We make drive components on our own lines and want a brushless AC servo motor to sell to builders of machine tools and robots. Each motor turns one axis through a coupling, pulley or gearbox. It starts, stops and holds position all day over two shifts, in dust and coolant splash, often with no moving air round it. Customers fit it with screws put in from the motor's side, on machines already drilled for it. Their inverters and plugs are in place too. No brake is wanted.

Slow feed must be smooth. A fitter must be able to reach and reset the position sensor without parting the motor from the machine. We can pay for tooling that this volume earns back, but not for hand fitting.

| Need | Target or limit |
|---|---|
| Volume | 12,000 a year |
| Torque | 18 N·m lasting at standstill, 12 N·m at 3,000 rpm (3.77 kW), 55 N·m for 1 s |
| Inverter | on 480 V mains; 12.5 A lasting, 42 A for 1 s |
| Cooling | still air at 40 °C, no fan |
| Machine face | spigot 130 j6 × 3.5; four 11 mm holes on a 165 mm circle, for M10 cap screws; 155 mm square |
| Shaft end | 32 k6 × 58, key 10 × 8 × 45, M12 centre thread |
| Shaft load | 1,500 N across at mid-length, 500 N along |
| Room without plugs | 260 mm behind the machine face, 155 mm wide |
| Height above the axis | 130 mm, plugs included |
| Mass | 21 kg |
| Protection | IP64 |
| Cables | M23 plugs, 28 mm across: 6-pin power, 12-pin signal; both leave rearward, side by side |
| Sensors the inverter reads | two-pole resolver, 7 V 10 kHz; KTY84 in the winding |
| Cogging | 2% of standstill torque |
| Works cost | €320 |

**Design reasoning**

## What the inverter and the coupling set

The lasting 12.5 A must give 18 N·m, so the winding needs at least 1.44 N·m/A. I aim for 1.6, which takes 18 / 1.6 = 11.3 A. In an ideal motor that matches 97 V per 1,000 rpm. I allow 4% for saturation and drag, which makes about 101 V, or 303 V at 3,000 rpm, well under the 480 V supply.

The side load acts 29 mm in front of the flange. With bearing centres at depths 21 and 161.5, the front bearing takes 1,500 × 190.5 / 140.5 = 2,030 N and the rear one 530 N.

## Filling a 155 mm square with iron

| Choice | Option | At the brief's limits | Result |
|---|---|---|---|
| Body | round stack in a housing with 5 mm walls | 72.5 − 68.3 = 4.2 mm of iron behind the slots | too thin |
| | bare stack clamped between end castings | 6.6 mm or more there, even at the screw holes | chosen |
| Poles | four | twice the flux per pole, so about twice the yoke | no room |
| | eight | each tooth sends half its 13 mm each way, so about 6.5 mm is needed | chosen |
| Winding | distributed | heads of about 30 mm add 31 mm: 267 long | too long |
| | twelve tooth coils | heads of 14.5 mm | chosen |
| Magnets | ferrite | a third of the flux, so about 146 mm more iron | too long |
| | neodymium | 72.8 mm of iron | chosen |

The bare stack also serves the cost aim, as there is no housing to make or shrink on, and its surface meets the air directly.

The M10 heads must pass along the body. They come within 82.5 − 8 = 74.5 mm of the axis, so the castings' corners are cut back to 74.2 or less. This leaves eight shoulders, which hold the long screws.

## Winding and rotor

A 101 mm bore and 72.8 mm of iron need a shear of 18 / (2π × 0.0505² × 0.0728) = 15.4 kPa in the gap. Each tooth carries 136 turns of 0.71 mm wire, with four coils in parallel per phase: 2.8 A in 0.396 mm², or 7.1 A/mm².

The rotor has a 92 mm core, 3.5 mm magnets and 0.3 mm of glass tape, which leaves 0.7 mm clear. Fits and run-out may take 0.2 of that. Eight poles and twelve slots cog 24 times a turn, every 15°. Each row therefore has four tiles, each turned 3.75° from the last, so that their pulls cancel.

The rotor sheet is punched from the middle of the stator sheet, so one strip of electrical steel pays for both.

## Shaft and bearings

The front bearing, a 6207, is the fixed one. A bevelled circlip takes up its outer ring's play. The rear 6206 slides against a wave spring, so heat can lengthen the shaft. Bending is worst near the front bearing: at the 33 mm circlip groove, 1,500 × 41.5 N·mm gives 18 MPa. Even five times that at the groove's sharp corners stays well under the 250 MPa or so that C45 bears in rotating bending. At peak torque the key carries 55 / 0.016 = 3,440 N, or 38 MPa on 35 × 2.6 mm of flank.

## Castings and the screws through them

Cast iron would add about 4 kg to the castings and use up most of the room under the mass limit, so they are aluminium. Four M6 × 160 screws clamp the stack. At 6 N·m each pulls about 6 / (0.2 × 0.006) = 5,000 N, or 250 MPa in the thread. They hold 12 mm of thread in the front shield. Friction carries the torque (4 × 5,000 × 0.1 × 0.075 = 150 N·m), and a spring pin in each stack joint backs it up.

The rear end is split into shield, resolver housing and cover. The resolver is set with the housing off, and can be reached later through a 127 mm opening under the cover.

| Pieces | Material | Process | What it asks of the shape |
|---|---|---|---|
| Two shields, resolver housing, cover | A380 | die-cast, then turned; all but the cover also drilled or tapped | draft, even walls, cored bosses |
| Stator and rotor sheets | M270-35A | progressive die | rotor fits inside the stator bore |
| End rings | DC01 | blanked, machined on the welded stack | stock on face and bore |
| End insulators | PPS-GF40 | moulded | flat parting face, hollow saddles |
| Shaft | C45 | turned, milled, ground | reliefs at ground shoulders |
| Rotor end plates | stainless 304 | stamped and bent | notches beside the fingers |
| Resolver clamps | C10C | headed, plated | round |
| Tie screws | 23MnB4 | headed, rolled, hardened | shank at rolling diameter |
| Labels | PET | die-cut | flat |

Bought parts include the bearings, circlips, spring, magnets, tape, winding materials, resolver, connectors, inner plugs, seals, keys, pins and standard screws.

## Two plugs side by side

The connectors stand 17 mm either side of the middle, 63 mm apart along the motor. A 28 mm power plug pointing rearward passes the signal connector's column with 34 − 14 − 13 = 7 mm to spare. Both outlets swivel, and their wires follow out of their slack.

The three power leads end in a keyed plug on the rear winding head. Their loop is meant to let it be plugged in with the rear shield 60 mm off the stack, but is drawn with nothing to spare. The earth lead has its own screw in that shield. Resolver and temperature sensor have separate plugs under the cover, and the sensor's leads have reinforced insulation against the winding.

## Order of assembly and service

1. Weld the sheets and end rings on a mandrel in the bore, and machine both ends from it. Insulate, wind, impregnate and bake.
2. Press the core onto the shaft; glue, tape and magnetise the tiles. Fit the rear bearing.
3. Press the front shield with its bearing onto the shaft and secure it. Lower the stator over the rotor on a guide that holds both shaft ends against the magnets' pull.
4. Plug in the winding, close the rear shield and tighten the tie screws.
5. Fit the resolver, set its zero and clamp it. Add housing, plugs and cover.

Resetting the resolver needs only the cover off. Changing a bearing needs the guide again, so it is workshop work.

## Check against the brief

| Target | Verdict |
|---|---|
| 12,000 a year | not shown: dies and moulds suit it, but winding, baking and the hand work left have to be timed |
| 18 and 12 N·m lasting, still air at 40 °C | to be tested: 3 × 11.3² × 0.32 = 123 W cold, about 180 W hot, leaves through some 0.15 m² and the flange. Air alone, at some 10 W/m²K, would leave the skin at 160 °C, too hot for class 155, so the machine plate needed in front of the flange must be worked out, or the iron lengthened. Test at the angle where one phase takes two thirds of the heat |
| 55 N·m for 1 s | to be tested; about 37 A expected |
| Inverter | to be tested: 11.3 A lasting and about 37 A peak expected, to which its current limits are set |
| Machine face, shaft end | met: spigot 130 j6 × 3.5, four 11 mm holes on 165 mm, 155 mm square; key 10 × 8 × 45, M12; the shaft end is ground to +0.002 to +0.018 mm, which is k6. Limits of 0 to +0.016 mm would lie 0.002 below it and cost no less |
| Shaft load | met for the shaft's strength, 90 MPa with the notch; the front bearing's life is short and open, see below |
| Length, width | met: 236 mm with the signal outlet at its farthest, 155 mm |
| Height | met: 118 mm with plugs |
| Mass | met: the pieces come to about 16 kg, and 18.6 kg is declared |
| IP64 | to be tested |
| Cables | met, 6 mm between the two plugs |
| Resolver and KTY84 | met: two poles, 7 V 10 kHz; KTY84-130 on the winding head |
| Cogging 2% | to be tested |
| €320 | not costed, which must be done before release; the missing housing, the shared strip and the die castings serve it |

Weak spots, of which the first two stay open:

- Under the full side load at 3,000 rpm, the front bearing's rated life is (27,000 / 2,030)³ million turns, about 13,000 hours before thrust is counted. For 20,000 hours the side load must stay near 1,300 N, without thrust. A 500 N pull and the spring's 250 N can make the load 0.56 × 2,030 + 1.7 × 750 = 2,410 N and the life 7,800 hours, two years of two shifts. The buyer must confirm a lighter duty, or a 6307 must go in.
- Only the front bearing's own seal closes the shaft. It suits splashes, not standing fluid. If it leaks in the IP64 test, a lip seal must go in front of it.
- With the power cable led rearward, the signal outlet cannot turn across it.

One I don't accept, and here the motor misses a need: power leads longer than drawn could reach the turning shaft, chafe and make it live. Before release, the power connector's order must set their greatest length, and a least one that still lets them be plugged in, both to be checked on delivery. With the rear shield 60 mm off, the farthest lead spans √(40² + 43² + 44²) = 73 mm from the connector's sleeve to the plug, and is drawn no longer. With the shield closed, about 80 mm of free lead could touch the rotor's end plate. The leads' bends, their slack inside the connector and the cutting tolerance must all fit between the two, which has to be worked out with real leads. The model doesn't have these limits.

design.py (build123d, millimetres) builds the pieces and their assembly, and ends with product, the parts list, where each made piece names the folder of its shop programs. Its other words: bodies: what moves as one, the first standing still; joins: how the copies of a body hold; joints: a tree, each at 0 in the pose drawn; stops: copies that meet at the end of a range; cables: drawn only; order: each copy with the way it comes from, and how far; show: about six seconds of the product at work; stands: false if it is held, hung or bolted down; mounted: what a wall, door or bench holds; in_place: wound, tied or threaded where it sits; carries: the load of its use; yearly: how many are made in a year; spec: the ratings, loads, sizes and flows of such a product; drives: what moves each axis; tolerances: datums, sizes and fits that matter, by piece. Part 1 of 2:

FILE: design.py
"""Permanent-magnet AC servo motor: 8 poles, 18 N m, 3,000 rpm, resolver, no brake.

Pieces on the motor's axis have z along it, growing rearward, and y up. Depths count from the flange face.
"""

from math import cos, lcm, pi, radians, sin, tan

from build123d import *


# Body section: a square whose corners are cut back by two flanks
HALF = 77.5
SHOULDER_X, FLANK_LEAN, SHOULDER_R, VALLEY_R = 39.5, 26, 9, 12
STACK_INSET = 0.5

# Depths of the seams
STACK_AT, REAR_AT, HOUSING_AT, COVER_AT, BACK_AT = 44, 122, 178, 215.5, 229.5
REAR_L, HOUSING_L, COVER_L = HOUSING_AT - REAR_AT, COVER_AT - HOUSING_AT, BACK_AT - COVER_AT

# Flange, IEC 60072 FF165
FLANGE_T, FLANGE_CORNERS, FLANGE_CORNER_R = 12, 186, 2
BOLT_CIRCLE, BOLT_D = 165, 11
SPIGOT_D, SPIGOT_H, DISH_D, DISH_AT, DISH_R = 130, 3.5, 119, 2.5, 4
HUB_D, HUB_AT = 81, 0.5
PIN_XY, PIN_D = (68, 21.5), 5
PIN_DEPTH = 3.5
BOLT_SEAT_D, BOLT_SEAT_AT = 19, FLANGE_T - 0.5  # spot faces for M10 cap screws on ISO 7092 washers; they skim the valleys
BOLT_BOSS_D, BOSS_GAP, EAR_FLOOR, EAR_RIM = 19.5, 7, 6, 2.5  # each bolt's boss has the flange's full height; the ear is cored round it

# Die castings
STOCK, BORE_STOCK, LEAD_IN = 0.5, 0.3, 0.5
DRAFT_OUT, FLANGE_DRAFT, COVER_DRAFT = 0.8, 2, 1.5
DRAFT_IN, DRAFT_SHORT, DRAFT_CORE = 1.5, 3, 1.2
WALL, BODY_WALL, DISH_WALL, ROOT_R = 5, 6, 3.5, 1
ROOM_R, FRONT_BOSS, REAR_BOSS = 68, (27.5, 63, 6), (26.5, 62, 7)  # a boss's inner corner and its radius
HOUSING_BOSS = (23.5, 59, 7)  # it leaves 4 of sealing face round the screws' pockets
RIM_D, RIM_H, RIM_PAD_W, PILOT_PLAY = 141, 2.3, 12, 0.04  # centring rims in the stack
RIBS, RIB_T, RIB_GAP = 8, 3.5, 5

# Screws stand in the shoulders like the arms of a pinwheel
TIE_XY, HOUSING_XY = (34, 69.5), (-34, 69.5)
POCKET_R, POCKET_L = 5.6, 8
TIE_L, HOUSING_SCREW_L, COVER_SCREW_L, CLAMP_SCREW_L, EARTH_SCREW_L, STUB_SCREW_L = 160, 40, 20, 12, 10, 16
TIE_SHANK, TIE_THREAD_L = 5.35, 20
# Each tap runs past its screw's tip by its lead of 2.5 pitches and 1 or more to spare
TIE_TAP_AT, TIE_TAP, HOUSING_TAP, COVER_TAP, CLAMP_TAP, EARTH_TAP = 22, 16, 14, 15, 9.5, 12
PITCH = {2.5: 0.45, 4: 0.7, 5: 0.8, 6: 1, 8: 1.25, 12: 1.75}
TAP_DRILL = {4: 3.3, 5: 4.2, 6: 5, 8: 6.8, 12: 10.2}
CLEARANCE = {4: 4.5, 5: 5.5, 6: 6.6}
CAP_HEADS, SOCKET_DEPTH = {2.5: (4.5, 2), 4: (7, 3), 5: (8.5, 4), 6: (10, 5), 8: (13, 6)}, 0.55  # ISO 4762: head and key
DRILL_ANGLE, TAP_RUN_OUT = 140, 2

# One spring pin in each joint but the cover's lets it close one way only; those in the stack also take the torque and earth it
DOWEL_XY, HOUSING_DOWEL_XY = (40.5, 65), (-40.5, 65)
DOWEL_D, DOWEL_L, DOWEL_WALL, DOWEL_DEPTH, HOUSING_DOWEL_DEPTH = 3, 8, 0.6, 6.5, 4.5  # ISO 8752

# Bearings: bore, outside, width, ball, balls
FRONT_BEARING, FRONT_BEARING_AT = (35, 72, 17, 11, 9), 12.5  # 6207
REAR_BEARING, REAR_BEARING_AT = (30, 62, 16, 9.5, 9), 153.5  # 6206
SEAL_T, SEAL_SUNK = 1.2, 0.4
BORE_CLIP_T, BORE_CLIP_D = 2.5, 75  # a bevelled ring: it spreads up its groove's flank until the bearing has no play
CLIP_BEVEL, CLIP_BEVEL_D, BORE_GROOVE_D, BORE_GROOVE_END = 15, 70.5, 76.4, FRONT_BEARING_AT + 0.3
SHAFT_CLIP_T, SHAFT_GROOVE_W, FRONT_GROOVE_D, REAR_GROOVE_D = 1.5, 1.6, 33, 28.6  # DIN 471
FRONT_SEAT_END = FRONT_BEARING_AT + FRONT_BEARING[2]
REAR_SEAT_END = REAR_BEARING_AT + REAR_BEARING[2]
HUB_LIP_D, HUB_END = 64, 33.5
SHIM_T, SHIM_ID, SHIM_OD = 0.5, 50, 61.8  # DIN 988
SPRING_H, SPRING_T, SPRING_PRESS, SPRING_OD, SPRING_ID = 3, 0.7, 0.2, 61, 53

# Rear shield, from its own front face
REAR_HUB_D, REAR_HUB_AT, REAR_FLOOR = 72, 30, REAR_L - WALL
PILOT_D, PILOT_H, PILOT_WALL = 133, 3, 3.5  # for the resolver housing
SEAT_BOSS_D, SEAT_AT = 60, REAR_L + 8  # resolver seat
EARTH_R, EARTH_ANGLE, EARTH_BOSS_D, BOSS_D = 48, 45, 8, 10
WINDOW_R, WINDOW_ANGLE, WINDOW_D = 52, 292.5, 9
FOOT_ANGLE, FOOT_D, FOOT_W, FOOT_SLIT, FOOT_TIP = 22.5, 3, 2, 1.1, 2  # the push-in foot of the sensor's socket

# Resolver housing and cover, from their own front faces
BULKHEAD_T, COVER_BORE = 6, 127
SAVERS, SAVER_D, SAVER_L, SCREW_CORE_D = [(39.5, 63.5), (27, 66)], 3.5, 12, 8  # cores that keep the shoulders' walls even
PORT_SAVER, PORT_SAVER_L = SAVERS[1], 9  # it opens outside the cover's O-ring, so it ends short of the signal connector's thread
COVER_WALL, COVER_PILOT_H, COVER_PILOT_ID, COVER_PLAY, COVER_SCREW_AT = 6, 4, 122, 0.1, 8
CORD, CORD_SEAT_D, CORD_SEAT_DEPTH = 2, 132.4, 1.5  # the cover's face squeezes its O-ring, so it lifts off freely
NOTCH_X, NOTCH_W, NOTCH_L, NOTCH_DEPTH = -25, 10, 9, 5
COVER_SKIRT, COVER_BOSS_D = 3, 14.5

# Stator
SHEET, SHEETS, RING_BLANK_T, RING_CHAMFER, REGISTER_L = 0.35, 208, 3, 0.3, 2
IRON_L = SHEETS * SHEET
END_RING_T = (REAR_AT - STACK_AT - IRON_L) / 2  # what is left of each ring once the welded stack is faced to length
IRON_AT, IRON_END = STACK_AT + END_RING_T, REAR_AT - END_RING_T
WELD_GROOVE_W, WELD_GROOVE_DEPTH = 1.6, 1
BORE, SLOTS, TOOTH_W = 101, 12, 13
SLOT_IN, YOKE_AT, SLOT_MOUTH, SLOT_R, RIDGE_R = 52.5, 66, 3.5, 0.6, 2  # the slot's floor is square to each tooth
HALF_PITCH = 180 / SLOTS
LINER_T, LINER_PLAY, LINER_OVER, LINER_CUFF, WEDGE_T, WEDGE_W, WEDGE_R = 0.25, 0.05, 3, 2.5, 0.5, 12, 1.5
LINING = LINER_T + LINER_PLAY
SADDLE_H, SADDLE_R, SADDLE_WALL = 5, 2, 1.6
FENCE_H, OUTER_FENCE_H, FENCE_T, FENCE_IN, FENCE_ARC, FENCE_DRAFT = 11, 14.5, 1.3, 51, 22, 0.6
COIL_IN, COIL_OUT, COIL_GAP = 53.2, YOKE_AT - LINING - 0.05, 1.3  # a winding needle of 1.8 passes in the lane of 2.5 between two coils
FIRST_TOOTH = 5  # the first coil of phase U, which carries the winding's socket; the others count down from it
SENSOR_D, SENSOR_L, SENSOR_R, SENSOR_TOOTH = 4, 12, 62, FIRST_TOOTH + 1

# Rotor
POLES, CORE_D, CORE_BORE, CORE_PRESS = 8, 92, 45, 0.06
CORE_HOLE_D, CORE_HOLE_R = 4, 34
TILE_T, TILE_L, TILE_ARC, TILES = 3.5, 17.5, 39.5, 4
STAGGER, FINGERS = IRON_L - TILES * TILE_L, POLES // 2
SKEW = 360 / lcm(POLES, SLOTS) / TILES  # from tile to tile of a row, which cancels the cogging
TAPE_T = 0.3  # two layers
PLATE_D, PLATE_T, PLATE_BEND, FINGER_R, FINGER_W, FINGER_RELIEF = 98, 1, 1, 47.3, 12, 2
FINGER_ROOT = FINGER_R - PLATE_BEND - 1.5

# Shaft: end to DIN 748, centre hole to DIN 332, key to DIN 6885 A
SHAFT_D, SHAFT_L, SHAFT_CHAMFER = 32, 58, 1
CENTRE_THREAD, CENTRE_MOUTH, CENTRE_BORE, CENTRE_BORE_L = 12, 18, 13, 9.5
CENTRE_TAP = 33.5  # the tap's lead runs past the standard's 28 of full thread, in a hole 37 deep
KEY_W, KEY_H, KEY_L, KEY_DEPTH, KEY_AT, KEY_ANGLE = 10, 8, 45, 5, -29, -50
KEYWAY_W = KEY_W - 0.03  # P9
FRONT_NECK_D, COLLAR_D, COLLAR_L, REAR_NECK_D, STUB_NECK_D = 42, 52, 22, 38, 24
CORE_AT, COLLAR_AT = IRON_AT - PLATE_T - 2, IRON_END + PLATE_T
REAR_JOURNAL_END, STUB_TAP, STUB_MOUTH = REAR_SEAT_END + 5, 18, 10
RELIEF_W, RELIEF_DEPTH = 2, 0.3
JOURNAL_PRESS = 0.012  # k6
FRONT_JOURNAL_D, REAR_JOURNAL_D, DRIVE_D = FRONT_BEARING[0] + JOURNAL_PRESS, REAR_BEARING[0] + JOURNAL_PRESS, SHAFT_D + JOURNAL_PRESS

# Frameless resolver, size 21, and its clamps
RESOLVER_D, RESOLVER_L, RESOLVER_BORE, RESOLVER_GAP, STUB_D = 52.4, 26, 34, 0.4, 17
RESOLVER_FLANGE_D, RESOLVER_FLANGE_T, RESOLVER_PILOT = 56, 2.5, 6
RESOLVER_AT = REAR_AT + SEAT_AT - RESOLVER_PILOT
SHAFT_END = RESOLVER_AT + RESOLVER_L - 0.5
STUB_KEY_W, STUB_KEY_L, STUB_KEY_DEPTH, STUB_KEY_AT = 3, 12, 1.8, RESOLVER_AT + 13  # DIN 6885 A, in line with the drive's key
STUB_KEYWAY_W = STUB_KEY_W - 0.02  # P9
CLAMP_R, CLAMP_D, CLAMP_T, CLAMP_NECK_D = 32, 11, 3, 7
CLAMP_DROP, CLAMP_ANGLES = RESOLVER_FLANGE_T - 0.2, (30, 150, 270)
WASHER_D, WASHER_BORE, WASHER_T = 23, 8.4, 4  # DIN 6340

# Angled M23 connectors: x, depth, and the outlet's angle from rearward
POWER, SIGNAL = (-17, 135.5, 17), (17, 198.5, 26)
PORT_Y, PORT_SPOT_D = 76.8, 28
PORT_THREAD, PORT_PITCH, PORT_L, PORT_BORE = 20, 1.5, 6.5, 16
PORT_CORD, PORT_GROOVE_DEPTH, PORT_GROOVE_W = 1.5, 1.15, 2.1
NUT_D, NUT_H, NUT_HOLES, NUT_HOLE_D, NUT_HOLE_DEPTH = 29, 5, 6, 2.5, 1.5
NUT_FOOT_D, NUT_FOOT_H = 26, 1  # it stands inside the spot face, and lifts the nut's rim clear of the casting and the stack
COLUMN_D, COLUMN_H, COLUMN_FLAT, WEB_T, WEB_R = 25.5, 40, 11.6, 3, 18
NECK_D, NECK_H, SWIVEL, STOP_PEG, STOP_H = 20, 14, 270, 30, 2
OUTLET_H, OUTLET_L, OUTLET_D, OUTLET_NECK_D = 27, 36, 23, 21
LUG_R, LUG_D, LUG_H, LOCK_THREAD, LOCK_SCREW_L = 14, 6, 14, 2.5, 10
CONTACT_AT, INSERT_AT, INSERT_L, INSERT_D = 14, 16, 10, 18
POWER_PINS = [(5, 60 * k) for k in range(6)]
SIGNAL_PINS = [(6, 40 * k) for k in range(9)] + [(2.4, 120 * k) for k in range(3)]

# Wiring: the radius of the jumpers of U, V and W and of the star point, and diameters over the insulation
PHASE_R, STAR_R, END_ANGLE, BIGHT = (63, 60, 57), 54.5, 3.5, 12
LEAD_D, JUMPER_D, SIGNAL_D, SENSOR_LEAD_D = 2.4, 2, 1.1, 1.6
LEAD_PITCH, LEAD_AT = 3, 139.5  # the power leads pass the port side by side, behind the winding head
LOOP_RUN, LOOP_Y = 9, 38  # their straight run out of the winding's plug, and the height of their loop under the port
# Inner plugs: the nose's thickness, width and length, and the wall of its socket
WINDING_PLUG, RESOLVER_PLUG, SENSOR_PLUG = (6.5, 21, 8, 1.5), (3.5, 12, 5, 1.2), (2.6, 4.2, 5, 1.2)
PLUG_GRIP, PLUG_PLAY, PLUG_KEY, PLUG_BARB, SOCKET_BACK = 6.5, 0.05, 1, 0.4, 4
WINDING_SOCKET_R, WINDING_SOCKET_AT, SOCKET_FOOT_W, RESOLVER_SOCKET_R = 59, 29, 4, 29.2
HOOK_T, HOOK_L = 1.5, 3  # on the foot of the winding's socket
TERMINAL_T, TERMINAL_L, BARREL_D = 0.8, 15, 4

# Blank films on top: width, length, depth of the middle
LABEL, LABEL_FILM, LABEL_AT, FILM_T, FILM_R = (40, 28), (48, 36), 71, 0.1, 1.5
STICKER_D, STICKER_AT = 21, 26


def polar(r, angle):
    return r * cos(radians(angle)), r * sin(radians(angle))


def turned(points, angle):
    """The points turned about the axis; a corner keeps its radius."""
    c, s = polar(1, angle)
    return [(x * c - y * s, x * s + y * c, *rest) for x, y, *rest in points]


def pinwheel(*points):
    return [p for k in range(4) for p in turned(points, 90 * k)]


def rounded(corners):
    """A face through corners (x, y) or (x, y, radius)."""
    with BuildSketch() as face:
        Polygon(*[c[:2] for c in corners], align=None)
        for radius in sorted({c[2] for c in corners if len(c) > 2}):
            spots = [Vector(c[:2]) for c in corners if c[2:] == (radius,)]
            fillet([v for v in face.vertices() if any((Vector(v) - s).length < 1e-4 for s in spots)], radius)
    return face.sketch


def spun(corners, arc=360):
    """A solid of revolution about z through corners (r, z) or (r, z, radius)."""
    with BuildPart() as solid:
        with BuildSketch(Plane.XZ):
            add(rounded(corners))
        revolve(axis=Axis.Z, revolution_arc=arc)
    return solid.part


def ring(inside, outside, start, end, arc=360):
    return spun([(inside / 2, start), (outside / 2, start), (outside / 2, end), (inside / 2, end)], arc)


def drafted(sketch, start, end, angle, tip_r=0):
    """A prism that narrows from z = start to z = end, where its edge may be rounded."""
    with BuildPart() as solid:
        with BuildSketch(Plane.XY.offset(start)):
            add(sketch)
        extrude(amount=end - start)
        walls = [face for face in solid.faces() if abs(face.normal_at().Z) < 0.5]
        draft(walls, Plane((0, 0, start), z_dir=(0, 0, end - start)), angle)
        if tip_r:
            fillet(solid.edges().group_by(Axis.Z)[-1 if end > start else 0], tip_r)
    return solid.part


def lean(length, angle):
    return abs(length) * tan(radians(angle))


def core_pin(d, start, end, angle=DRAFT_SHORT):
    """The room of a tapered die pin, d across at its tip."""
    return spun([(0, start), (d / 2 + lean(end - start, angle), start), (d / 2, end), (0, end)])


def drilled_depth(thread, depth):
    return depth + TAP_RUN_OUT * PITCH[thread]


def point_length(d):
    return d / 2 / tan(radians(DRILL_ANGLE / 2))


def drilled_hole(d, depth, face, way):
    """A blind hole from z = face, with the drill's point."""
    return spun([(0, face), (d / 2, face), (d / 2, face + way * depth), (0, face + way * (depth + point_length(d)))])


def tapped_hole(thread, depth, face, way):
    """A blind tapped hole from z = face, with the drill's run-out and point."""
    r, end = TAP_DRILL[thread] / 2, drilled_depth(thread, depth)
    rows = [(0, 0), (thread / 2, 0), (thread / 2, depth), (r, depth), (r, end), (0, end + point_length(2 * r))]
    return spun([(x, face + way * z) for x, z in rows])


def shoulder_x(inset):
    return SHOULDER_X - inset * tan(radians(45 - FLANK_LEAN / 2))


def flank_x(y, inset):
    return shoulder_x(inset) + lean(HALF - inset - y, FLANK_LEAN)


def body_corners(inset=0):
    half, x = HALF - inset, shoulder_x(inset)
    valley = flank_x(0, inset) / (1 + lean(1, FLANK_LEAN))
    return pinwheel((half, x, SHOULDER_R - inset), (valley, valley, VALLEY_R + inset), (x, half, SHOULDER_R - inset))


def flange_corners(inset=0):
    half = HALF - inset
    x = (FLANGE_CORNERS - 2 * inset) * cos(pi / 4) - half
    return pinwheel((half, x, FLANGE_CORNER_R), (x, half, FLANGE_CORNER_R))


def room_section(tie_boss, housing_boss=None):
    """The inside of a casting follows its outside, and passes round the screws' bosses in its shoulders."""
    corners, top = body_corners(BODY_WALL), HALF - BODY_WALL
    way = lambda boss: [(flank_x(boss[1], BODY_WALL), boss[1], 4), boss, (boss[0], top, 2)] if boss else [(*corners[2][:2], 4)]
    return rounded(pinwheel(corners[1], *way(tie_boss), *[(-x, y, r) for x, y, r in way(housing_boss)[::-1]]))


def rim_pads(face, top):
    """Stock for the centring rim, which stands in the four valleys only."""
    with BuildPart() as pads:
        with PolarLocations(RIM_D / 2, 4, 45):
            Box(RIM_PAD_W, RIM_PAD_W, 4 * STACK_AT)
        add(core_pin(RIM_D + 2 * BORE_STOCK, face, top), mode=Mode.INTERSECT)
    return pads.part


def screw_pockets(xy, length):
    """The open pockets round four screw heads, in the shoulders at the rear of a casting."""
    r, side = POCKET_R + lean(POCKET_L, DRAFT_SHORT), 1 if xy[0] > 0 else -1
    x, y = abs(xy[0]) - r, xy[1] - r
    pocket = [(side * x, y, r), (side * (x + 25), y), (side * (x + 25), y + 20), (side * x, y + 20)]
    return [drafted(rounded(turned(pocket, 90 * k)), length + STOCK, length - POCKET_L, DRAFT_SHORT) for k in range(4)]


def rib(floor, top, reach):
    """A drafted rib along x, from the hub to the wall, with its foot sunk into the floor."""
    root, sunk = RIB_T / 2 + lean(top - floor, DRAFT_IN), floor + (1 if top < floor else -1)
    side = [(root + 2, sunk), (root + 2, floor), (root, floor, ROOT_R), (RIB_T / 2, top, ROOT_R)]
    with BuildPart() as solid:
        with BuildSketch(Plane.YZ.offset(reach[0])):
            add(rounded(side + [(-y, *rest) for y, *rest in side[::-1]]))
        extrude(amount=reach[1] - reach[0])
    return solid.part


def ear_pockets():
    """One on each side of a bolt's boss, and a gap between the two webs that tie the boss to the body."""
    with BuildSketch() as pockets:
        Polygon(*[corner[:2] for corner in flange_corners(EAR_RIM)], align=None)
        with PolarLocations(BOLT_CIRCLE / 2, 4, 45):
            Circle(BOLT_BOSS_D / 2, mode=Mode.SUBTRACT)
            Rectangle(BOLT_BOSS_D, BOSS_GAP, align=(Align.MAX, Align.CENTER))
            Circle(BOLT_D / 2 - BORE_STOCK)
        add(rounded(body_corners(STACK_INSET)), mode=Mode.SUBTRACT)
        offset(amount=-1)
        offset(amount=0.95)
    return [drafted(pocket, FLANGE_T, EAR_FLOOR, DRAFT_SHORT) for pocket in pockets.faces()]


def clip_flank(d):
    """The depth of the bore circlip's bevel, and of its groove's flank, at that diameter."""
    return FRONT_BEARING_AT - BORE_CLIP_T + lean((d - CLIP_BEVEL_D) / 2, CLIP_BEVEL)


def port(x, z):
    """Spot face and M20 x 1.5 thread for a connector."""
    seat = Plane((x, PORT_Y, z), x_dir=(1, 0, 0), z_dir=(0, 1, 0))
    return seat * spun([(0, 2), (PORT_SPOT_D / 2, 2), (PORT_SPOT_D / 2, 0), (PORT_THREAD / 2, 0), (PORT_THREAD / 2, -20), (0, -20)])


def front_shield_casting():
    floor, face, hub_r = DISH_AT + DISH_WALL, STACK_AT + STOCK, HUB_D / 2
    rim_top, seat_r = face + RIM_H, FRONT_BEARING[1] / 2 - BORE_STOCK
    with BuildPart() as casting:
        for end in (-STOCK, FLANGE_T):
            add(drafted(rounded(flange_corners()), FLANGE_T / 2, end, FLANGE_DRAFT))
        add(drafted(rounded(body_corners(STACK_INSET)), FLANGE_T, face, DRAFT_OUT))
        add(ear_pockets(), mode=Mode.SUBTRACT)
        add(rim_pads(face, rim_top))
        add(core_pin(SPIGOT_D + 2 * BORE_STOCK, -STOCK, -SPIGOT_H - STOCK))
        add(drafted(room_section(FRONT_BOSS), rim_top, floor, DRAFT_IN, ROOT_R), mode=Mode.SUBTRACT)
        # Bearing hub and its ribs
        root = hub_r + lean(HUB_END - floor, DRAFT_IN)
        add(spun([(0, floor - 1), (root + 3, floor - 1), (root + 3, floor), (root, floor, ROOT_R), (hub_r, HUB_END, 1), (0, HUB_END)]))
        with PolarLocations(0, RIBS):
            add(rib(floor, HUB_END - RIB_GAP, (hub_r - 1, HALF - WALL)))
        # Dish inside the spigot, and the cored bearing seat
        top, hub_top, seat_end = -SPIGOT_H - STOCK, HUB_AT - STOCK, FRONT_SEAT_END - STOCK
        add(spun([(0, top), (DISH_D / 2, top), (DISH_D / 2 - lean(DISH_AT - top, 4), DISH_AT, DISH_R), (hub_r + 0.3, DISH_AT, 1), (hub_r, hub_top),
                  (seat_r, hub_top), (seat_r - lean(seat_end - hub_top, DRAFT_CORE), seat_end, 1), (0, seat_end)]), mode=Mode.SUBTRACT)
        add(core_pin(HUB_LIP_D - 2 * STOCK, HUB_END, seat_end), mode=Mode.SUBTRACT)
        with PolarLocations(BOLT_CIRCLE / 2, 4, 45):
            add(core_pin(BOLT_D - 1.5, -STOCK, EAR_FLOOR), mode=Mode.SUBTRACT)
        with Locations(*pinwheel(TIE_XY)):
            add(core_pin(CLEARANCE[6], face, TIE_TAP_AT, 2), mode=Mode.SUBTRACT)
            add(core_pin(3.6, TIE_TAP_AT, TIE_TAP_AT - TIE_TAP, 2.3), mode=Mode.SUBTRACT)
    return casting.part


def make_front_shield():
    spigot, rim, seat, groove, out = SPIGOT_D / 2, (RIM_D - PILOT_PLAY) / 2, FRONT_BEARING[1] / 2, BORE_GROOVE_D / 2, FLANGE_CORNERS
    rim_top = STACK_AT + RIM_H
    with BuildPart() as shield:
        add(front_shield_casting())
        # Flange face and spigot
        add(spun([(DISH_D / 2 - 2, -SPIGOT_H - 1), (out, -SPIGOT_H - 1), (out, 0), (spigot, 0), (spigot, LEAD_IN - SPIGOT_H),
                  (spigot - LEAD_IN, -SPIGOT_H), (DISH_D / 2 - 2, -SPIGOT_H)]), mode=Mode.SUBTRACT)
        # Hub face, bearing seat and circlip groove
        add(spun([(0, -1), (HUB_D / 2 + 1, -1), (HUB_D / 2 + 1, HUB_AT), (seat + LEAD_IN, HUB_AT), (seat, HUB_AT + LEAD_IN), (seat, clip_flank(2 * seat)),
                  (groove, clip_flank(2 * groove)), (groove, BORE_GROOVE_END),
                  (seat, BORE_GROOVE_END), (seat, FRONT_SEAT_END), (HUB_LIP_D / 2, FRONT_SEAT_END), (HUB_LIP_D / 2, HUB_END + 1), (0, HUB_END + 1)]),
            mode=Mode.SUBTRACT)
        # Face and centring rim for the stack
        add(spun([(ROOM_R - 2, rim_top), (rim - LEAD_IN, rim_top), (rim, rim_top - LEAD_IN), (rim, STACK_AT), (out, STACK_AT), (out, rim_top + 1),
                  (ROOM_R - 2, rim_top + 1)]), mode=Mode.SUBTRACT)
        with PolarLocations(BOLT_CIRCLE / 2, 4, 45):
            Cylinder(BOLT_D / 2, 2 * FLANGE_T, mode=Mode.SUBTRACT)
            add(core_pin(BOLT_SEAT_D, rim_top, BOLT_SEAT_AT, 0), mode=Mode.SUBTRACT)
        with Locations(PIN_XY):
            add(drilled_hole(PIN_D, PIN_DEPTH, 0, 1), mode=Mode.SUBTRACT)
        with Locations(DOWEL_XY):
            add(drilled_hole(DOWEL_D, DOWEL_DEPTH, STACK_AT, -1), mode=Mode.SUBTRACT)
        with Locations(*pinwheel(TIE_XY)):
            add(tapped_hole(6, TIE_TAP, TIE_TAP_AT, -1), mode=Mode.SUBTRACT)
    return shield.part


def rear_shield_casting():
    face, back, hub_r, hub_top = -STOCK, REAR_L + STOCK, REAR_HUB_D / 2, REAR_HUB_AT - STOCK
    rim_top, pilot_top, seat_top = face - RIM_H, back + PILOT_H, SEAT_AT + STOCK
    with BuildPart() as casting:
        add(drafted(rounded(body_corners()), face, back, DRAFT_OUT))
        add(rim_pads(face, rim_top))
        add(core_pin(PILOT_D + 2 * BORE_STOCK, back, pilot_top))
        add(spun([(0, REAR_L), (PILOT_D / 2 - PILOT_WALL - 0.4, REAR_L, 1), (PILOT_D / 2 - PILOT_WALL, pilot_top), (0, pilot_top)]), mode=Mode.SUBTRACT)
        add(drafted(room_section(REAR_BOSS), rim_top, REAR_FLOOR, DRAFT_IN, ROOT_R), mode=Mode.SUBTRACT)
        # Bearing hub, ribs, and the bosses for the earth screw and the housing's screws
        root = hub_r + lean(REAR_FLOOR - hub_top, 2)
        add(spun([(0, REAR_FLOOR + 1), (root + 3, REAR_FLOOR + 1), (root + 3, REAR_FLOOR), (root, REAR_FLOOR, ROOT_R), (hub_r, hub_top), (0, hub_top)]))
        with PolarLocations(0, RIBS):
            add(rib(REAR_FLOOR, REAR_HUB_AT + RIB_GAP, (hub_r - 1, HALF - WALL - 0.5)))
        with Locations(polar(EARTH_R, EARTH_ANGLE)):
            add(core_pin(EARTH_BOSS_D, REAR_FLOOR + 1, hub_top, 2))
            add(core_pin(4, REAR_L, REAR_L - 10), mode=Mode.SUBTRACT)
        with Locations(*pinwheel(HOUSING_XY)):
            add(core_pin(BOSS_D + 1, REAR_FLOOR + 1, REAR_L - HOUSING_TAP - 4, 2))
        # Resolver seat with three pads for the clamps
        add(core_pin(SEAT_BOSS_D, REAR_L - 1, seat_top))
        pad = [(SEAT_BOSS_D / 2 - 3, -BOSS_D / 2), (CLAMP_R + 10, -BOSS_D / 2, 3), (CLAMP_R + 10, BOSS_D / 2, 3), (SEAT_BOSS_D / 2 - 3, BOSS_D / 2)]
        for angle in CLAMP_ANGLES:
            add(drafted(rounded(turned(pad, angle)), REAR_L - 1, seat_top, DRAFT_SHORT))
        # Cored seats, holes and pockets
        seat_r, seat_end = REAR_BEARING[1] / 2 - BORE_STOCK, REAR_FLOOR - STOCK
        add(spun([(0, hub_top), (seat_r, hub_top), (seat_r - lean(seat_end - hub_top, DRAFT_CORE), seat_end, 1), (0, seat_end)]), mode=Mode.SUBTRACT)
        add(core_pin(RESOLVER_D - 2, seat_top, seat_end), mode=Mode.SUBTRACT)
        with Locations(polar(WINDOW_R, WINDOW_ANGLE)):
            add(core_pin(WINDOW_D, REAR_L, REAR_FLOOR), mode=Mode.SUBTRACT)
        add(screw_pockets(TIE_XY, REAR_L), mode=Mode.SUBTRACT)
        with Locations(*pinwheel(TIE_XY)):
            add(core_pin(CLEARANCE[6], face, REAR_L - POCKET_L, DRAFT_CORE), mode=Mode.SUBTRACT)
        with Locations(*pinwheel(HOUSING_XY)):
            add(core_pin(3, back, back - 12, 2.5), mode=Mode.SUBTRACT)
        with Locations(*[polar(CLAMP_R, angle) for angle in CLAMP_ANGLES]):
            add(core_pin(2.5, seat_top, seat_top - 7), mode=Mode.SUBTRACT)
    return casting.part


def make_rear_shield():
    rim, pilot, seat, bore, out = (RIM_D - PILOT_PLAY) / 2, (PILOT_D - PILOT_PLAY) / 2, REAR_BEARING[1] / 2, RESOLVER_D / 2, FLANGE_CORNERS
    pilot_top, inner = REAR_L + PILOT_H, EARTH_R + BOSS_D
    with BuildPart() as shield:
        add(rear_shield_casting())
        # Face and centring rim for the stack
        add(spun([(ROOM_R - 2, -RIM_H), (rim - LEAD_IN, -RIM_H), (rim, LEAD_IN - RIM_H), (rim, 0), (out, 0), (out, -RIM_H - 1), (ROOM_R - 2, -RIM_H - 1)]),
            mode=Mode.SUBTRACT)
        # Hub face, bearing seat, resolver seat and its face
        add(spun([(0, REAR_HUB_AT - 1), (inner, REAR_HUB_AT - 1), (inner, REAR_HUB_AT), (seat + LEAD_IN, REAR_HUB_AT), (seat, REAR_HUB_AT + LEAD_IN),
                  (seat, REAR_FLOOR), (bore, REAR_FLOOR),
                  (bore, SEAT_AT - LEAD_IN), (bore + LEAD_IN, SEAT_AT), (inner, SEAT_AT), (inner, SEAT_AT + 1), (0, SEAT_AT + 1)]), mode=Mode.SUBTRACT)
        # Face and pilot for the resolver housing
        add(spun([(inner, pilot_top), (pilot - LEAD_IN, pilot_top), (pilot, pilot_top - LEAD_IN), (pilot, REAR_L), (out, REAR_L), (out, pilot_top + 1),
                  (inner, pilot_top + 1)]), mode=Mode.SUBTRACT)
        with Locations(*pinwheel(HOUSING_XY)):
            add(tapped_hole(5, HOUSING_TAP, REAR_L, -1), mode=Mode.SUBTRACT)
        with Locations(*[polar(CLAMP_R, angle) for angle in CLAMP_ANGLES]):
            add(tapped_hole(4, CLAMP_TAP, SEAT_AT, -1), mode=Mode.SUBTRACT)
        with Locations(polar(EARTH_R, EARTH_ANGLE)):
            add(tapped_hole(4, EARTH_TAP, REAR_HUB_AT, 1), mode=Mode.SUBTRACT)
        with Locations(DOWEL_XY):
            add(drilled_hole(DOWEL_D, DOWEL_DEPTH, 0, 1), mode=Mode.SUBTRACT)
        with Locations(HOUSING_DOWEL_XY):
            add(drilled_hole(DOWEL_D, HOUSING_DOWEL_DEPTH, REAR_L, -1), mode=Mode.SUBTRACT)
        with Locations((*polar(WINDOW_R, FOOT_ANGLE), REAR_L)):
            Hole(FOOT_D / 2, WALL + 1)
        add(port(POWER[0], POWER[1] - REAR_AT), mode=Mode.SUBTRACT)
    return shield.part


def resolver_housing_casting():
    face, back, bulkhead = -STOCK, HOUSING_L + STOCK, HOUSING_L - BULKHEAD_T
    with BuildPart() as casting:
        add(drafted(rounded(body_corners()), face, back, DRAFT_OUT))
        add(drafted(room_section(HOUSING_BOSS, HOUSING_BOSS), face, bulkhead, DRAFT_IN, ROOT_R), mode=Mode.SUBTRACT)
        add(core_pin(COVER_BORE - 1.5, back, bulkhead), mode=Mode.SUBTRACT)
        add(screw_pockets(HOUSING_XY, HOUSING_L), mode=Mode.SUBTRACT)
        with Locations(*pinwheel(HOUSING_XY)):
            add(core_pin(SCREW_CORE_D, face, HOUSING_L - POCKET_L - WALL, DRAFT_CORE), mode=Mode.SUBTRACT)
            add(core_pin(CLEARANCE[5], face, HOUSING_L - POCKET_L, DRAFT_IN), mode=Mode.SUBTRACT)
        with Locations(*pinwheel(TIE_XY)):
            add(core_pin(3, back, HOUSING_L - COVER_TAP, 2), mode=Mode.SUBTRACT)
            add(core_pin(SCREW_CORE_D, face, HOUSING_L - COVER_TAP, DRAFT_CORE), mode=Mode.SUBTRACT)
        for xy in pinwheel(*SAVERS):
            with Locations(xy):
                add(core_pin(SAVER_D, back, back - (PORT_SAVER_L if xy == PORT_SAVER else SAVER_L)), mode=Mode.SUBTRACT)
        with Locations(HOUSING_DOWEL_XY):
            add(core_pin(DOWEL_D + 0.5, face, HOUSING_DOWEL_DEPTH), mode=Mode.SUBTRACT)
    return casting.part


def make_resolver_housing():
    pilot, bore, seat, floor = PILOT_D / 2, COVER_BORE / 2, CORD_SEAT_D / 2, HOUSING_L - CORD_SEAT_DEPTH
    with BuildPart() as housing:
        add(resolver_housing_casting())
        add(spun([(0, -1), (FLANGE_CORNERS, -1), (FLANGE_CORNERS, 0), (pilot + LEAD_IN, 0), (pilot, LEAD_IN), (pilot, PILOT_H + 0.5), (bore, PILOT_H + 0.5),
                  (bore, floor), (seat, floor), (seat, HOUSING_L), (FLANGE_CORNERS, HOUSING_L), (FLANGE_CORNERS, HOUSING_L + 1), (0, HOUSING_L + 1)]),
            mode=Mode.SUBTRACT)
        with Locations(*pinwheel(TIE_XY)):
            add(core_pin(5, HOUSING_L, HOUSING_L - COVER_TAP, 0), mode=Mode.SUBTRACT)
        add(port(SIGNAL[0], SIGNAL[1] - HOUSING_AT), mode=Mode.SUBTRACT)
    return housing.part


def cover_notches():
    """One in each flat, to pry the cover off."""
    left, right, floor = NOTCH_X - NOTCH_W / 2, NOTCH_X + NOTCH_W / 2, HALF - NOTCH_DEPTH
    notch = [(left, floor, 1.5), (right, floor, 1.5), (right, HALF + 2), (left, HALF + 2)]
    return [drafted(rounded(turned(notch, 90 * k)), -STOCK, NOTCH_L, DRAFT_SHORT) for k in range(4)]


def rear_cover_casting():
    face, floor, tip = -STOCK, COVER_L - COVER_WALL, -COVER_PILOT_H - STOCK
    with BuildSketch() as moat:
        add(rounded(body_corners(COVER_SKIRT)))
        Circle(CORD_SEAT_D / 2 + 0.6, mode=Mode.SUBTRACT)
        with Locations(*pinwheel(TIE_XY)):
            Circle(COVER_BOSS_D / 2, mode=Mode.SUBTRACT)
        for k in range(4):
            with Locations(Rot(0, 0, 90 * k) * Pos(NOTCH_X, HALF)):
                RectangleRounded(NOTCH_W + 2 * COVER_SKIRT, 2 * (NOTCH_DEPTH + COVER_SKIRT), 3, mode=Mode.SUBTRACT)
        offset(amount=-1.2)
        offset(amount=1.2)
    with BuildPart() as casting:
        add(drafted(rounded(body_corners()), face, COVER_L, COVER_DRAFT, 1.5))
        add(core_pin(COVER_BORE + 0.4, face, tip))
        add(spun([(0, tip), (COVER_PILOT_ID / 2, tip), (COVER_PILOT_ID / 2 - lean(floor - tip, DRAFT_SHORT), floor, 2), (0, floor)]), mode=Mode.SUBTRACT)
        for pocket in moat.faces():
            add(drafted(pocket, face, floor, DRAFT_SHORT, 0.6), mode=Mode.SUBTRACT)
        add(cover_notches(), mode=Mode.SUBTRACT)
        with Locations(*pinwheel(TIE_XY)):
            add(core_pin(CLEARANCE[5], face, COVER_SCREW_AT), mode=Mode.SUBTRACT)
            add(core_pin(9.6, COVER_L, COVER_SCREW_AT, 4), mode=Mode.SUBTRACT)
    return casting.part


def make_rear_cover():
    pilot, tip = (COVER_BORE - COVER_PLAY) / 2, -COVER_PILOT_H
    with BuildPart() as cover:
        add(rear_cover_casting())
        add(spun([(0, tip), (pilot - LEAD_IN, tip), (pilot, tip + LEAD_IN), (pilot, 0), (FLANGE_CORNERS, 0), (FLANGE_CORNERS, tip - 1), (0, tip - 1)]),
            mode=Mode.SUBTRACT)
    return cover.part


def stack_corners():
    """The stack's outline, with a groove for the weld in its left and right sides."""
    half, w = HALF - STACK_INSET, WELD_GROOVE_W / 2
    groove = [(half, -w), (half - WELD_GROOVE_DEPTH, -w, 0.5), (half - WELD_GROOVE_DEPTH, w, 0.5), (half, w)]
    side = groove + body_corners(STACK_INSET)[:6]
    return side + turned(side, 180)


def slot_half_width(x, inset=0):
    return lean(x, HALF_PITCH) - (TOOTH_W / 2 + inset) / cos(radians(HALF_PITCH))


def slot_wall(inset=0):
    """From under one tooth tip, along its flank, over the ridged floor and back under the other."""
    corner = turned([(YOKE_AT - inset, -TOOTH_W / 2 - inset, SLOT_R - inset)], HALF_PITCH)
    side = [(SLOT_IN + inset, slot_half_width(SLOT_IN + inset, inset), SLOT_R - inset), *corner]
    return [*side, ((YOKE_AT - inset) / cos(radians(HALF_PITCH)), 0, RIDGE_R - inset), *[(x, -y, r) for x, y, r in side[::-1]]]


def slot_corners():
    """One slot along x, with its mouth running into the bore."""
    mouth = [(BORE / 2 - 1, SLOT_MOUTH / 2), (SLOT_IN, SLOT_MOUTH / 2)]
    return [*mouth, *slot_wall(), *[(x, -y) for x, y in mouth[::-1]]][::-1]


def make_stator_lamination():
    with BuildPart() as sheet:
        with BuildSketch():
            add(rounded(stack_corners()))
            Circle(BORE / 2, mode=Mode.SUBTRACT)
            with PolarLocations(0, SLOTS):
                add(rounded(slot_corners()), mode=Mode.SUBTRACT)
            with Locations(*pinwheel(TIE_XY)):
                Circle(CLEARANCE[6] / 2, mode=Mode.SUBTRACT)
        extrude(amount=SHEET)
    return sheet.part


def register_profile(outer_face):
    """The bore that centres a shield. It runs out short of the first sheet."""
    r, way = RIM_D / 2, -1 if outer_face else 1
    rows = [(r + RING_CHAMFER, 0), (r, RING_CHAMFER), (r, REGISTER_L), (r - BORE_STOCK, REGISTER_L + BORE_STOCK)]
    return [(x, outer_face + way * depth) for x, depth in rows]


def stack_end_ring(outer_face):
    """Its outer face, its register and the pin's hole are cut once the stack is welded, true to the stator's bore."""
    with BuildPart() as end_ring:
        with BuildSketch():
            add(rounded(stack_corners()))
            Circle(RIM_D / 2 - BORE_STOCK, mode=Mode.SUBTRACT)
            with Locations(*pinwheel(TIE_XY)):
                Circle(CLEARANCE[6] / 2, mode=Mode.SUBTRACT)
            with Locations(DOWEL_XY):
                Circle(DOWEL_D / 2, mode=Mode.SUBTRACT)
        extrude(amount=END_RING_T)
        rows = register_profile(outer_face)
        add(spun([(0, outer_face), *rows, (0, rows[-1][1])]), mode=Mode.SUBTRACT)
    return end_ring.part


def make_front_end_ring():
    return stack_end_ring(0)


def make_rear_end_ring():
    return stack_end_ring(END_RING_T)


def make_spring_pin():
    r, bore = DOWEL_D / 2, DOWEL_D / 2 - DOWEL_WALL
    with BuildPart() as pin:
        add(spun([(bore, 0), (r - 0.2, 0), (r, 0.5), (r, DOWEL_L - 0.5), (r - 0.2, DOWEL_L), (bore, DOWEL_L)]))
        Box(DOWEL_D, 0.2, DOWEL_L, align=(Align.MIN, Align.CENTER, Align.MIN), mode=Mode.SUBTRACT)
    return pin.part


def make_slot_liner():
    """Laminate, folded to line the slot; the wedge lies on its two cuffs under the tooth tips."""
    line = lambda t: [(SLOT_IN + t, LINER_CUFF), *slot_wall(t), (SLOT_IN + t, -LINER_CUFF)]
    with BuildPart() as liner:
        with BuildSketch():
            add(rounded(line(LINER_PLAY)[::-1] + line(LINING)))
        extrude(amount=IRON_L + 2 * LINER_OVER)
    return liner.part


def make_slot_wedge():
    with BuildPart() as wedge:
        with BuildSketch():
            RectangleRounded(IRON_L + 2 * LINER_OVER, WEDGE_W, WEDGE_R)
        extrude(amount=WEDGE_T)
    return wedge.part


def saddle_hollow():
    near, far, half = FENCE_IN + 2, YOKE_AT - 1.2, TOOTH_W / 2 - SADDLE_WALL
    return drafted(rounded([(near, -half, 1), (far, -half, 1), (far, half, 1), (near, half, 1)]), 0, SADDLE_H - SADDLE_WALL, 1, 0.6)


def fence_section(reach):
    """Twelve sides, one square to each tooth and that far from the axis."""
    return rounded([(*polar(reach / cos(radians(HALF_PITCH)), (2 * k + 1) * HALF_PITCH), RIDGE_R + reach - YOKE_AT) for k in range(SLOTS)])


def make_end_insulator():
    """A fence between the coils' heads and the shield, which carries a hollow saddle and an inner fence for each tooth."""
    half, taper = TOOTH_W / 2, lean(OUTER_FENCE_H, FENCE_DRAFT)
    top = half - lean(SADDLE_H, 1)
    with BuildPart() as tooth:
        with BuildSketch(Plane.YZ.offset(FENCE_IN + 0.4)):
            add(rounded([(-half, 0), (half, 0), (top, SADDLE_H, SADDLE_R), (-top, SADDLE_H, SADDLE_R)]))
        extrude(amount=YOKE_AT - FENCE_IN + 0.1)
        with BuildSketch() as inner:
            Polygon((0, 0), polar(YOKE_AT, -FENCE_ARC / 2), polar(YOKE_AT, FENCE_ARC / 2), align=None)
            Circle(FENCE_IN + FENCE_T, mode=Mode.INTERSECT)
            Circle(FENCE_IN, mode=Mode.SUBTRACT)
        add(drafted(inner.sketch, 0, FENCE_H, FENCE_DRAFT))
        add(saddle_hollow(), mode=Mode.SUBTRACT)
    with BuildPart() as insulator:
        add(drafted(fence_section(YOKE_AT + FENCE_T), 0, OUTER_FENCE_H, FENCE_DRAFT))
        add(drafted(fence_section(YOKE_AT + taper), OUTER_FENCE_H, 0, FENCE_DRAFT), mode=Mode.SUBTRACT)
        with PolarLocations(0, SLOTS):
            add(tooth.part)
    return insulator.part


def coil_half_width(x):
    return lean(x, HALF_PITCH) - COIL_GAP


def coil_top(x):
    """How far the head of a coil stands beyond the iron, x from the axis."""
    return SADDLE_H + coil_half_width(x) - TOOTH_W / 2 - LINING


def make_coil():
    """136 turns round one tooth, which lies along x; over its enamel the wire fills two thirds of the section."""
    corner_y, corner_z = TOOTH_W / 2 - SADDLE_R + LINING, IRON_L / 2 + SADDLE_H - SADDLE_R
    section = rounded([(COIL_IN, SADDLE_R, 0.8), (COIL_OUT, SADDLE_R, 0.8), *[(x, coil_half_width(x) - corner_y, 0.8) for x in (COIL_OUT, COIL_IN)]])
    with BuildPart() as coil:
        for k, (y, z, length) in enumerate([(corner_y, corner_z, 2 * corner_z), (-corner_y, corner_z, 2 * corner_y), (-corner_y, -corner_z, 2 * corner_z),
                                            (corner_y, -corner_z, 2 * corner_y)]):
            with BuildSketch(Plane((0, y, z), x_dir=(1, 0, 0), z_dir=(0, *polar(1, 90 * (k + 1))))) as side:
                add(section)
            extrude(side.sketch, amount=-length)
            revolve(side.sketch, Axis((0, y, z), (1, 0, 0)), 90)
    return coil.part


def make_impregnating_resin():
    """What sets in the lane between two coils; the rest soaks the turns and seals the sheets."""
    with BuildPart() as resin:
        with BuildSketch():
            add(rounded(slot_wall(LINING)))
            with Locations((SLOT_IN + LINING + WEDGE_T, 0)):
                Rectangle(YOKE_AT, 2 * COIL_GAP * cos(radians(HALF_PITCH)), align=(Align.MIN, Align.CENTER), mode=Mode.INTERSECT)
        extrude(amount=IRON_L)
    return resin.part


def make_temperature_sensor():
    with BuildPart() as sensor:
        Cylinder(SENSOR_D / 2, SENSOR_L)
        fillet(sensor.edges().sort_by(Axis.Z)[-1], 1)
    return sensor.part


def shaft_steps():
    """Diameter, start and end of each length of the shaft."""
    ends = [(DRIVE_D, 0), (FRONT_JOURNAL_D, FRONT_SEAT_END), (FRONT_NECK_D, CORE_AT), (CORE_BORE + CORE_PRESS, COLLAR_AT), (COLLAR_D, COLLAR_AT + COLLAR_L),
            (REAR_NECK_D, REAR_BEARING_AT), (REAR_JOURNAL_D, REAR_JOURNAL_END), (STUB_NECK_D, RESOLVER_AT), (STUB_D, SHAFT_END)]
    return [(d, start, end) for (d, end), start in zip(ends, [-SHAFT_L] + [end for _, end in ends])]


def shaft_profile(stock=0, ground=()):
    """Radius and depth along the shaft, with a lead-in on each step; stock stays on the diameters that are ground."""
    steps, rows = shaft_steps(), []
    for k, (d, start, end) in enumerate(steps):
        extra = stock * (d in ground)
        r, lead, run_out = d / 2 + extra, (SHAFT_CHAMFER if k == 0 else LEAD_IN) + extra, LEAD_IN + extra
        rows += [(r - lead, start), (r, start + lead)] if k == 0 or steps[k - 1][0] < d else [(r, start)]
        rows += [(r, end - run_out), (r - run_out, end)] if k == len(steps) - 1 or steps[k + 1][0] < d else [(r, end)]
    return rows


def shaft_grooves():
    """Diameter, start and width of the circlip grooves and grinding reliefs."""
    relief = lambda d, start: (d - 2 * RELIEF_DEPTH, start, RELIEF_W)
    return [relief(SHAFT_D, -RELIEF_W), (FRONT_GROOVE_D, FRONT_BEARING_AT - SHAFT_GROOVE_W, SHAFT_GROOVE_W), relief(FRONT_BEARING[0], FRONT_SEAT_END - RELIEF_W),
            relief(REAR_BEARING[0], REAR_BEARING_AT), (REAR_GROOVE_D, REAR_SEAT_END, SHAFT_GROOVE_W), relief(STUB_D, RESOLVER_AT)]


def make_shaft():
    cone = (CENTRE_MOUTH - CENTRE_BORE) / 2 / tan(radians(30))
    with BuildPart() as shaft:
        add(spun([(0, -SHAFT_L), *shaft_profile(), (0, SHAFT_END)]))
        for d, start, width in shaft_grooves():
            add(ring(d, COLLAR_D, start, start + width), mode=Mode.SUBTRACT)
        add(tapped_hole(CENTRE_THREAD, CENTRE_TAP, -SHAFT_L, 1), mode=Mode.SUBTRACT)
        add(spun([(0, -SHAFT_L), (CENTRE_MOUTH / 2, -SHAFT_L), (CENTRE_BORE / 2, cone - SHAFT_L), (CENTRE_BORE / 2, CENTRE_BORE_L - SHAFT_L),
                  (0, CENTRE_BORE_L + point_length(CENTRE_BORE) - SHAFT_L)]), mode=Mode.SUBTRACT)
        add(tapped_hole(8, STUB_TAP, SHAFT_END, -1), mode=Mode.SUBTRACT)
        add(spun([(0, SHAFT_END), (STUB_MOUTH / 2, SHAFT_END), (0, SHAFT_END - STUB_MOUTH / 2 / tan(radians(30)))]), mode=Mode.SUBTRACT)
        with BuildSketch(Plane.YZ.offset(SHAFT_D / 2 - KEY_DEPTH)):
            with Locations((0, KEY_AT)):
                SlotOverall(KEY_L, KEYWAY_W, rotation=90)
        extrude(amount=KEY_H, mode=Mode.SUBTRACT)
        with BuildSketch(Plane.YZ.offset(STUB_D / 2 - STUB_KEY_DEPTH)):
            with Locations((0, STUB_KEY_AT)):
                SlotOverall(STUB_KEY_L, STUB_KEYWAY_W, rotation=90)
        extrude(amount=STUB_KEY_W, mode=Mode.SUBTRACT)
    return shaft.part


def parallel_key(width, height, length, edge):
    with BuildPart() as key:
        with BuildSketch(Plane.YZ):
            SlotOverall(length, width, rotation=90)
        extrude(amount=height)
        chamfer(key.edges().group_by(Axis.X)[0] + key.edges().group_by(Axis.X)[-1], edge)
    return key.part


def make_key():
    return parallel_key(KEY_W, KEY_H, KEY_L, 0.4)


def make_resolver_key():
    return parallel_key(STUB_KEY_W, STUB_KEY_W, STUB_KEY_L, 0.2)


def make_rotor_lamination():
    """The holes take the stacking pins and balancing putty."""
    with BuildPart() as sheet:
        with BuildSketch():
            Circle(CORE_D / 2)
            Circle(CORE_BORE / 2, mode=Mode.SUBTRACT)
            with PolarLocations(CORE_HOLE_R, POLES):
                Circle(CORE_HOLE_D / 2, mode=Mode.SUBTRACT)
        extrude(amount=SHEET)
    return sheet.part

def make_rotor_end_plate():
    """A finger for every second row pushes that row against the other plate."""
    outer, bend = FINGER_R + PLATE_T, PLATE_BEND
    with BuildPart() as finger:
        with BuildSketch(Plane.XZ):
            add(rounded([(FINGER_ROOT, -PLATE_T), (outer, -PLATE_T, bend + PLATE_T), (outer, STAGGER), (FINGER_R, STAGGER), (FINGER_R, 0, bend), (FINGER_ROOT, 0)]))
        extrude(amount=FINGER_W / 2, both=True)
    with BuildPart() as plate:
        with BuildSketch():
            Circle(PLATE_D / 2)
            Circle(CORE_BORE / 2, mode=Mode.SUBTRACT)
            with PolarLocations(CORE_HOLE_R, POLES):
                Circle(CORE_HOLE_D / 2, mode=Mode.SUBTRACT)
            with PolarLocations(FINGER_ROOT, FINGERS):
                Rectangle(10, FINGER_W + 2 * FINGER_RELIEF, align=(Align.MIN, Align.CENTER), mode=Mode.SUBTRACT)
        extrude(amount=-PLATE_T)
        with PolarLocations(0, FINGERS):
            add(finger.part)
    return plate.part


def make_magnet_tile():
    with BuildPart() as tile:
        add(ring(CORE_D, CORE_D + 2 * TILE_T, 0, TILE_L, TILE_ARC).rotate(Axis.Z, -TILE_ARC / 2))
    return tile.part


def make_rotor_tape():
    return ring(CORE_D + 2 * TILE_T, CORE_D + 2 * (TILE_T + TAPE_T), 0, IRON_L)


def bearing_lands(size):
    """Diameters of the ball track and of the two rings' lands."""
    bore, outside, _, ball, _ = size
    track = (bore + outside) / 2
    return track, track - 0.75 * ball, track + 0.65 * ball


def bearing_outer_ring(size):
    _, outside, width, ball, _ = size
    track, _, land = bearing_lands(size)
    with BuildPart() as part:
        add(spun([(land / 2, 0), (outside / 2, 0, 1), (outside / 2, width, 1), (land / 2, width)]))
        with Locations((0, 0, width / 2)):
            Torus(track / 2, ball / 2 + 0.03, mode=Mode.SUBTRACT)
    return part.part


def bearing_inner_ring(size):
    """The inner ring; the balls and their cage are drawn in one with it."""
    bore, _, width, ball, balls = size
    track, land, _ = bearing_lands(size)
    with BuildPart() as part:
        add(spun([(bore / 2, 0, 1), (land / 2, 0), (land / 2, width), (bore / 2, width, 1)]))
        with Locations((0, 0, width / 2)):
            Torus(track / 2, ball / 2 - 0.2, mode=Mode.SUBTRACT)
            with PolarLocations(track / 2, balls, 10):
                Sphere(ball / 2)
        add(ring(track - 3, track + 3, width / 2 - 1, width / 2 + 1))
    return part.part


def bearing_seal(size):
    _, inside, outside = bearing_lands(size)
    return ring(inside + 0.1, outside, 0, SEAL_T)


def make_front_bearing_outer_ring():
    return bearing_outer_ring(FRONT_BEARING)


def make_front_bearing_inner_ring():
    return bearing_inner_ring(FRONT_BEARING)


def make_front_bearing_seal():
    return bearing_seal(FRONT_BEARING)


def make_rear_bearing_outer_ring():
    return bearing_outer_ring(REAR_BEARING)


def make_rear_bearing_inner_ring():
    return bearing_inner_ring(REAR_BEARING)


def make_rear_bearing_seal():
    return bearing_seal(REAR_BEARING)


def circlip(groove_d, back, lug, thickness):
    """An eccentric ring that is open toward +x. back and lug count outward from the groove's floor."""
    r, shift = groove_d / 2, abs(back) / 4
    with BuildPart() as clip:
        with BuildSketch():
            if back > 0:
                with Locations((-shift, 0)):
                    Circle(r + back - shift)
            else:
                Circle(r)
                with Locations((shift, 0)):
                    Circle(r + back + shift, mode=Mode.SUBTRACT)
            eyes = [(r + lug / 2, side * (abs(lug) / 2 + 1.5)) for side in (1, -1)]
            with Locations(*eyes):
                Circle(abs(lug) / 2)
                Circle(1.25, mode=Mode.SUBTRACT)
            Circle(r, mode=Mode.SUBTRACT if back > 0 else Mode.INTERSECT)
            Rectangle(2 * r, 4, align=(Align.MIN, Align.CENTER), mode=Mode.SUBTRACT)
        extrude(amount=thickness)
    return clip.part


def make_bore_circlip():
    with BuildPart() as clip:
        add(circlip(BORE_CLIP_D, -6.4, -7.8, BORE_CLIP_T))
        add(spun([(CLIP_BEVEL_D / 2, 0), (BORE_GROOVE_D / 2, 0), (BORE_GROOVE_D / 2, clip_flank(BORE_GROOVE_D) - clip_flank(CLIP_BEVEL_D))]), mode=Mode.SUBTRACT)
    return clip.part


def make_front_circlip():
    return circlip(FRONT_GROOVE_D, 3.9, 5.6, SHAFT_CLIP_T)


def make_rear_circlip():
    return circlip(REAR_GROOVE_D, 3.5, 5, SHAFT_CLIP_T)


def make_shim():
    return ring(SHIM_ID, SHIM_OD, 0, SHIM_T)


def make_wave_spring():
    """Four waves, whose crests press on the shim and on the seat's floor."""
    rise = (SPRING_H + 2 * SPRING_PRESS - SPRING_T) / 2
    wave = lambda d: Edge.make_spline([Vector(*polar(d / 2, a), rise * (1 + cos(radians(4 * a))) - SPRING_PRESS) for a in range(0, 360, 5)], periodic=True)
    with BuildPart() as spring:
        extrude(Face.make_surface_from_curves(wave(SPRING_ID), wave(SPRING_OD)), amount=SPRING_T, dir=(0, 0, 1))
    return spring.part


def plug_nose(size, play=0):
    """From z = 0 down. A cut corner lets it in one way only, and a barb latches it."""
    x, y, length = size[0] / 2 + play, size[1] / 2 + play, size[2] + play
    with BuildPart() as nose:
        with BuildSketch():
            Polygon((-x, -y), (x, -y), (x, y), (PLUG_KEY - x, y), (-x, y - PLUG_KEY), align=None)
        extrude(amount=-length)
        with BuildSketch(Plane.XZ):
            Polygon((x, play - 2), (x, -4 - play), (x + PLUG_BARB, play - 2), align=None)
        extrude(amount=1 + play, both=True)
    return nose.part


def plug_body(size, start, end):
    with BuildPart() as body:
        with BuildSketch(Plane.XY.offset(start)):
            RectangleRounded(size[0] + 2 * size[3], size[1] + 2 * size[3], 0.8)
        extrude(amount=end - start)
    return body.part


def plug(size):
    """The origin of a plug and of its socket lies in the socket's mouth."""
    with BuildPart() as part:
        add([plug_body(size, 0, PLUG_GRIP), plug_nose(size)])
    return part.part


def socket(size):
    with BuildPart() as part:
        add(plug_body(size, -size[2] - SOCKET_BACK, 0))
        add(plug_nose(size, PLUG_PLAY), mode=Mode.SUBTRACT)
    return part.part


def make_winding_plug():
    return plug(WINDING_PLUG)


def make_winding_socket():
    """Its foot stands on a coil's head and hooks over the insulator's fence; the jumpers pass under its body."""
    ends, under = (-WINDING_PLUG[0] / 2, WINDING_PLUG[0] / 2), -WINDING_PLUG[2] - SOCKET_BACK
    fence, top = YOKE_AT + FENCE_T - WINDING_SOCKET_R, OUTER_FENCE_H + PLUG_PLAY - WINDING_SOCKET_AT
    hook = [(ends[1], top), (fence, top), (fence, top - HOOK_L + LEAD_IN), (fence + LEAD_IN, top - HOOK_L), (fence + HOOK_T, top - HOOK_L)]
    with BuildPart() as part:
        add(socket(WINDING_PLUG))
        with BuildSketch(Plane.XZ):
            Polygon(*[(x, coil_top(WINDING_SOCKET_R + x) - WINDING_SOCKET_AT) for x in ends], *hook, (fence + HOOK_T, under), (ends[0], under), align=None)
        extrude(amount=SOCKET_FOOT_W / 2, both=True)
    return part.part


def make_sensor_plug():
    return plug(SENSOR_PLUG)


def make_sensor_socket():
    """Its split foot latches behind the rear shield's floor."""
    under, r = -SENSOR_PLUG[2] - SOCKET_BACK, FOOT_D / 2 - PLUG_PLAY
    barb = under - WALL - PLUG_PLAY
    with BuildPart() as part:
        add(spun([(0, under), (r, under), (r, barb), (r + PLUG_BARB, barb), (r - PLUG_BARB, barb - FOOT_TIP), (0, barb - FOOT_TIP)]))
        Box(2 * FOOT_D, FOOT_W, -4 * barb, mode=Mode.INTERSECT)
        add(socket(SENSOR_PLUG))
        with Locations((0, 0, under + SOCKET_BACK / 2)):
            Box(FOOT_SLIT, 2 * SENSOR_PLUG[1], 2 * WALL, align=(Align.CENTER, Align.CENTER, Align.MAX), mode=Mode.SUBTRACT)
    return part.part


def make_resolver_plug():
    return plug(RESOLVER_PLUG)
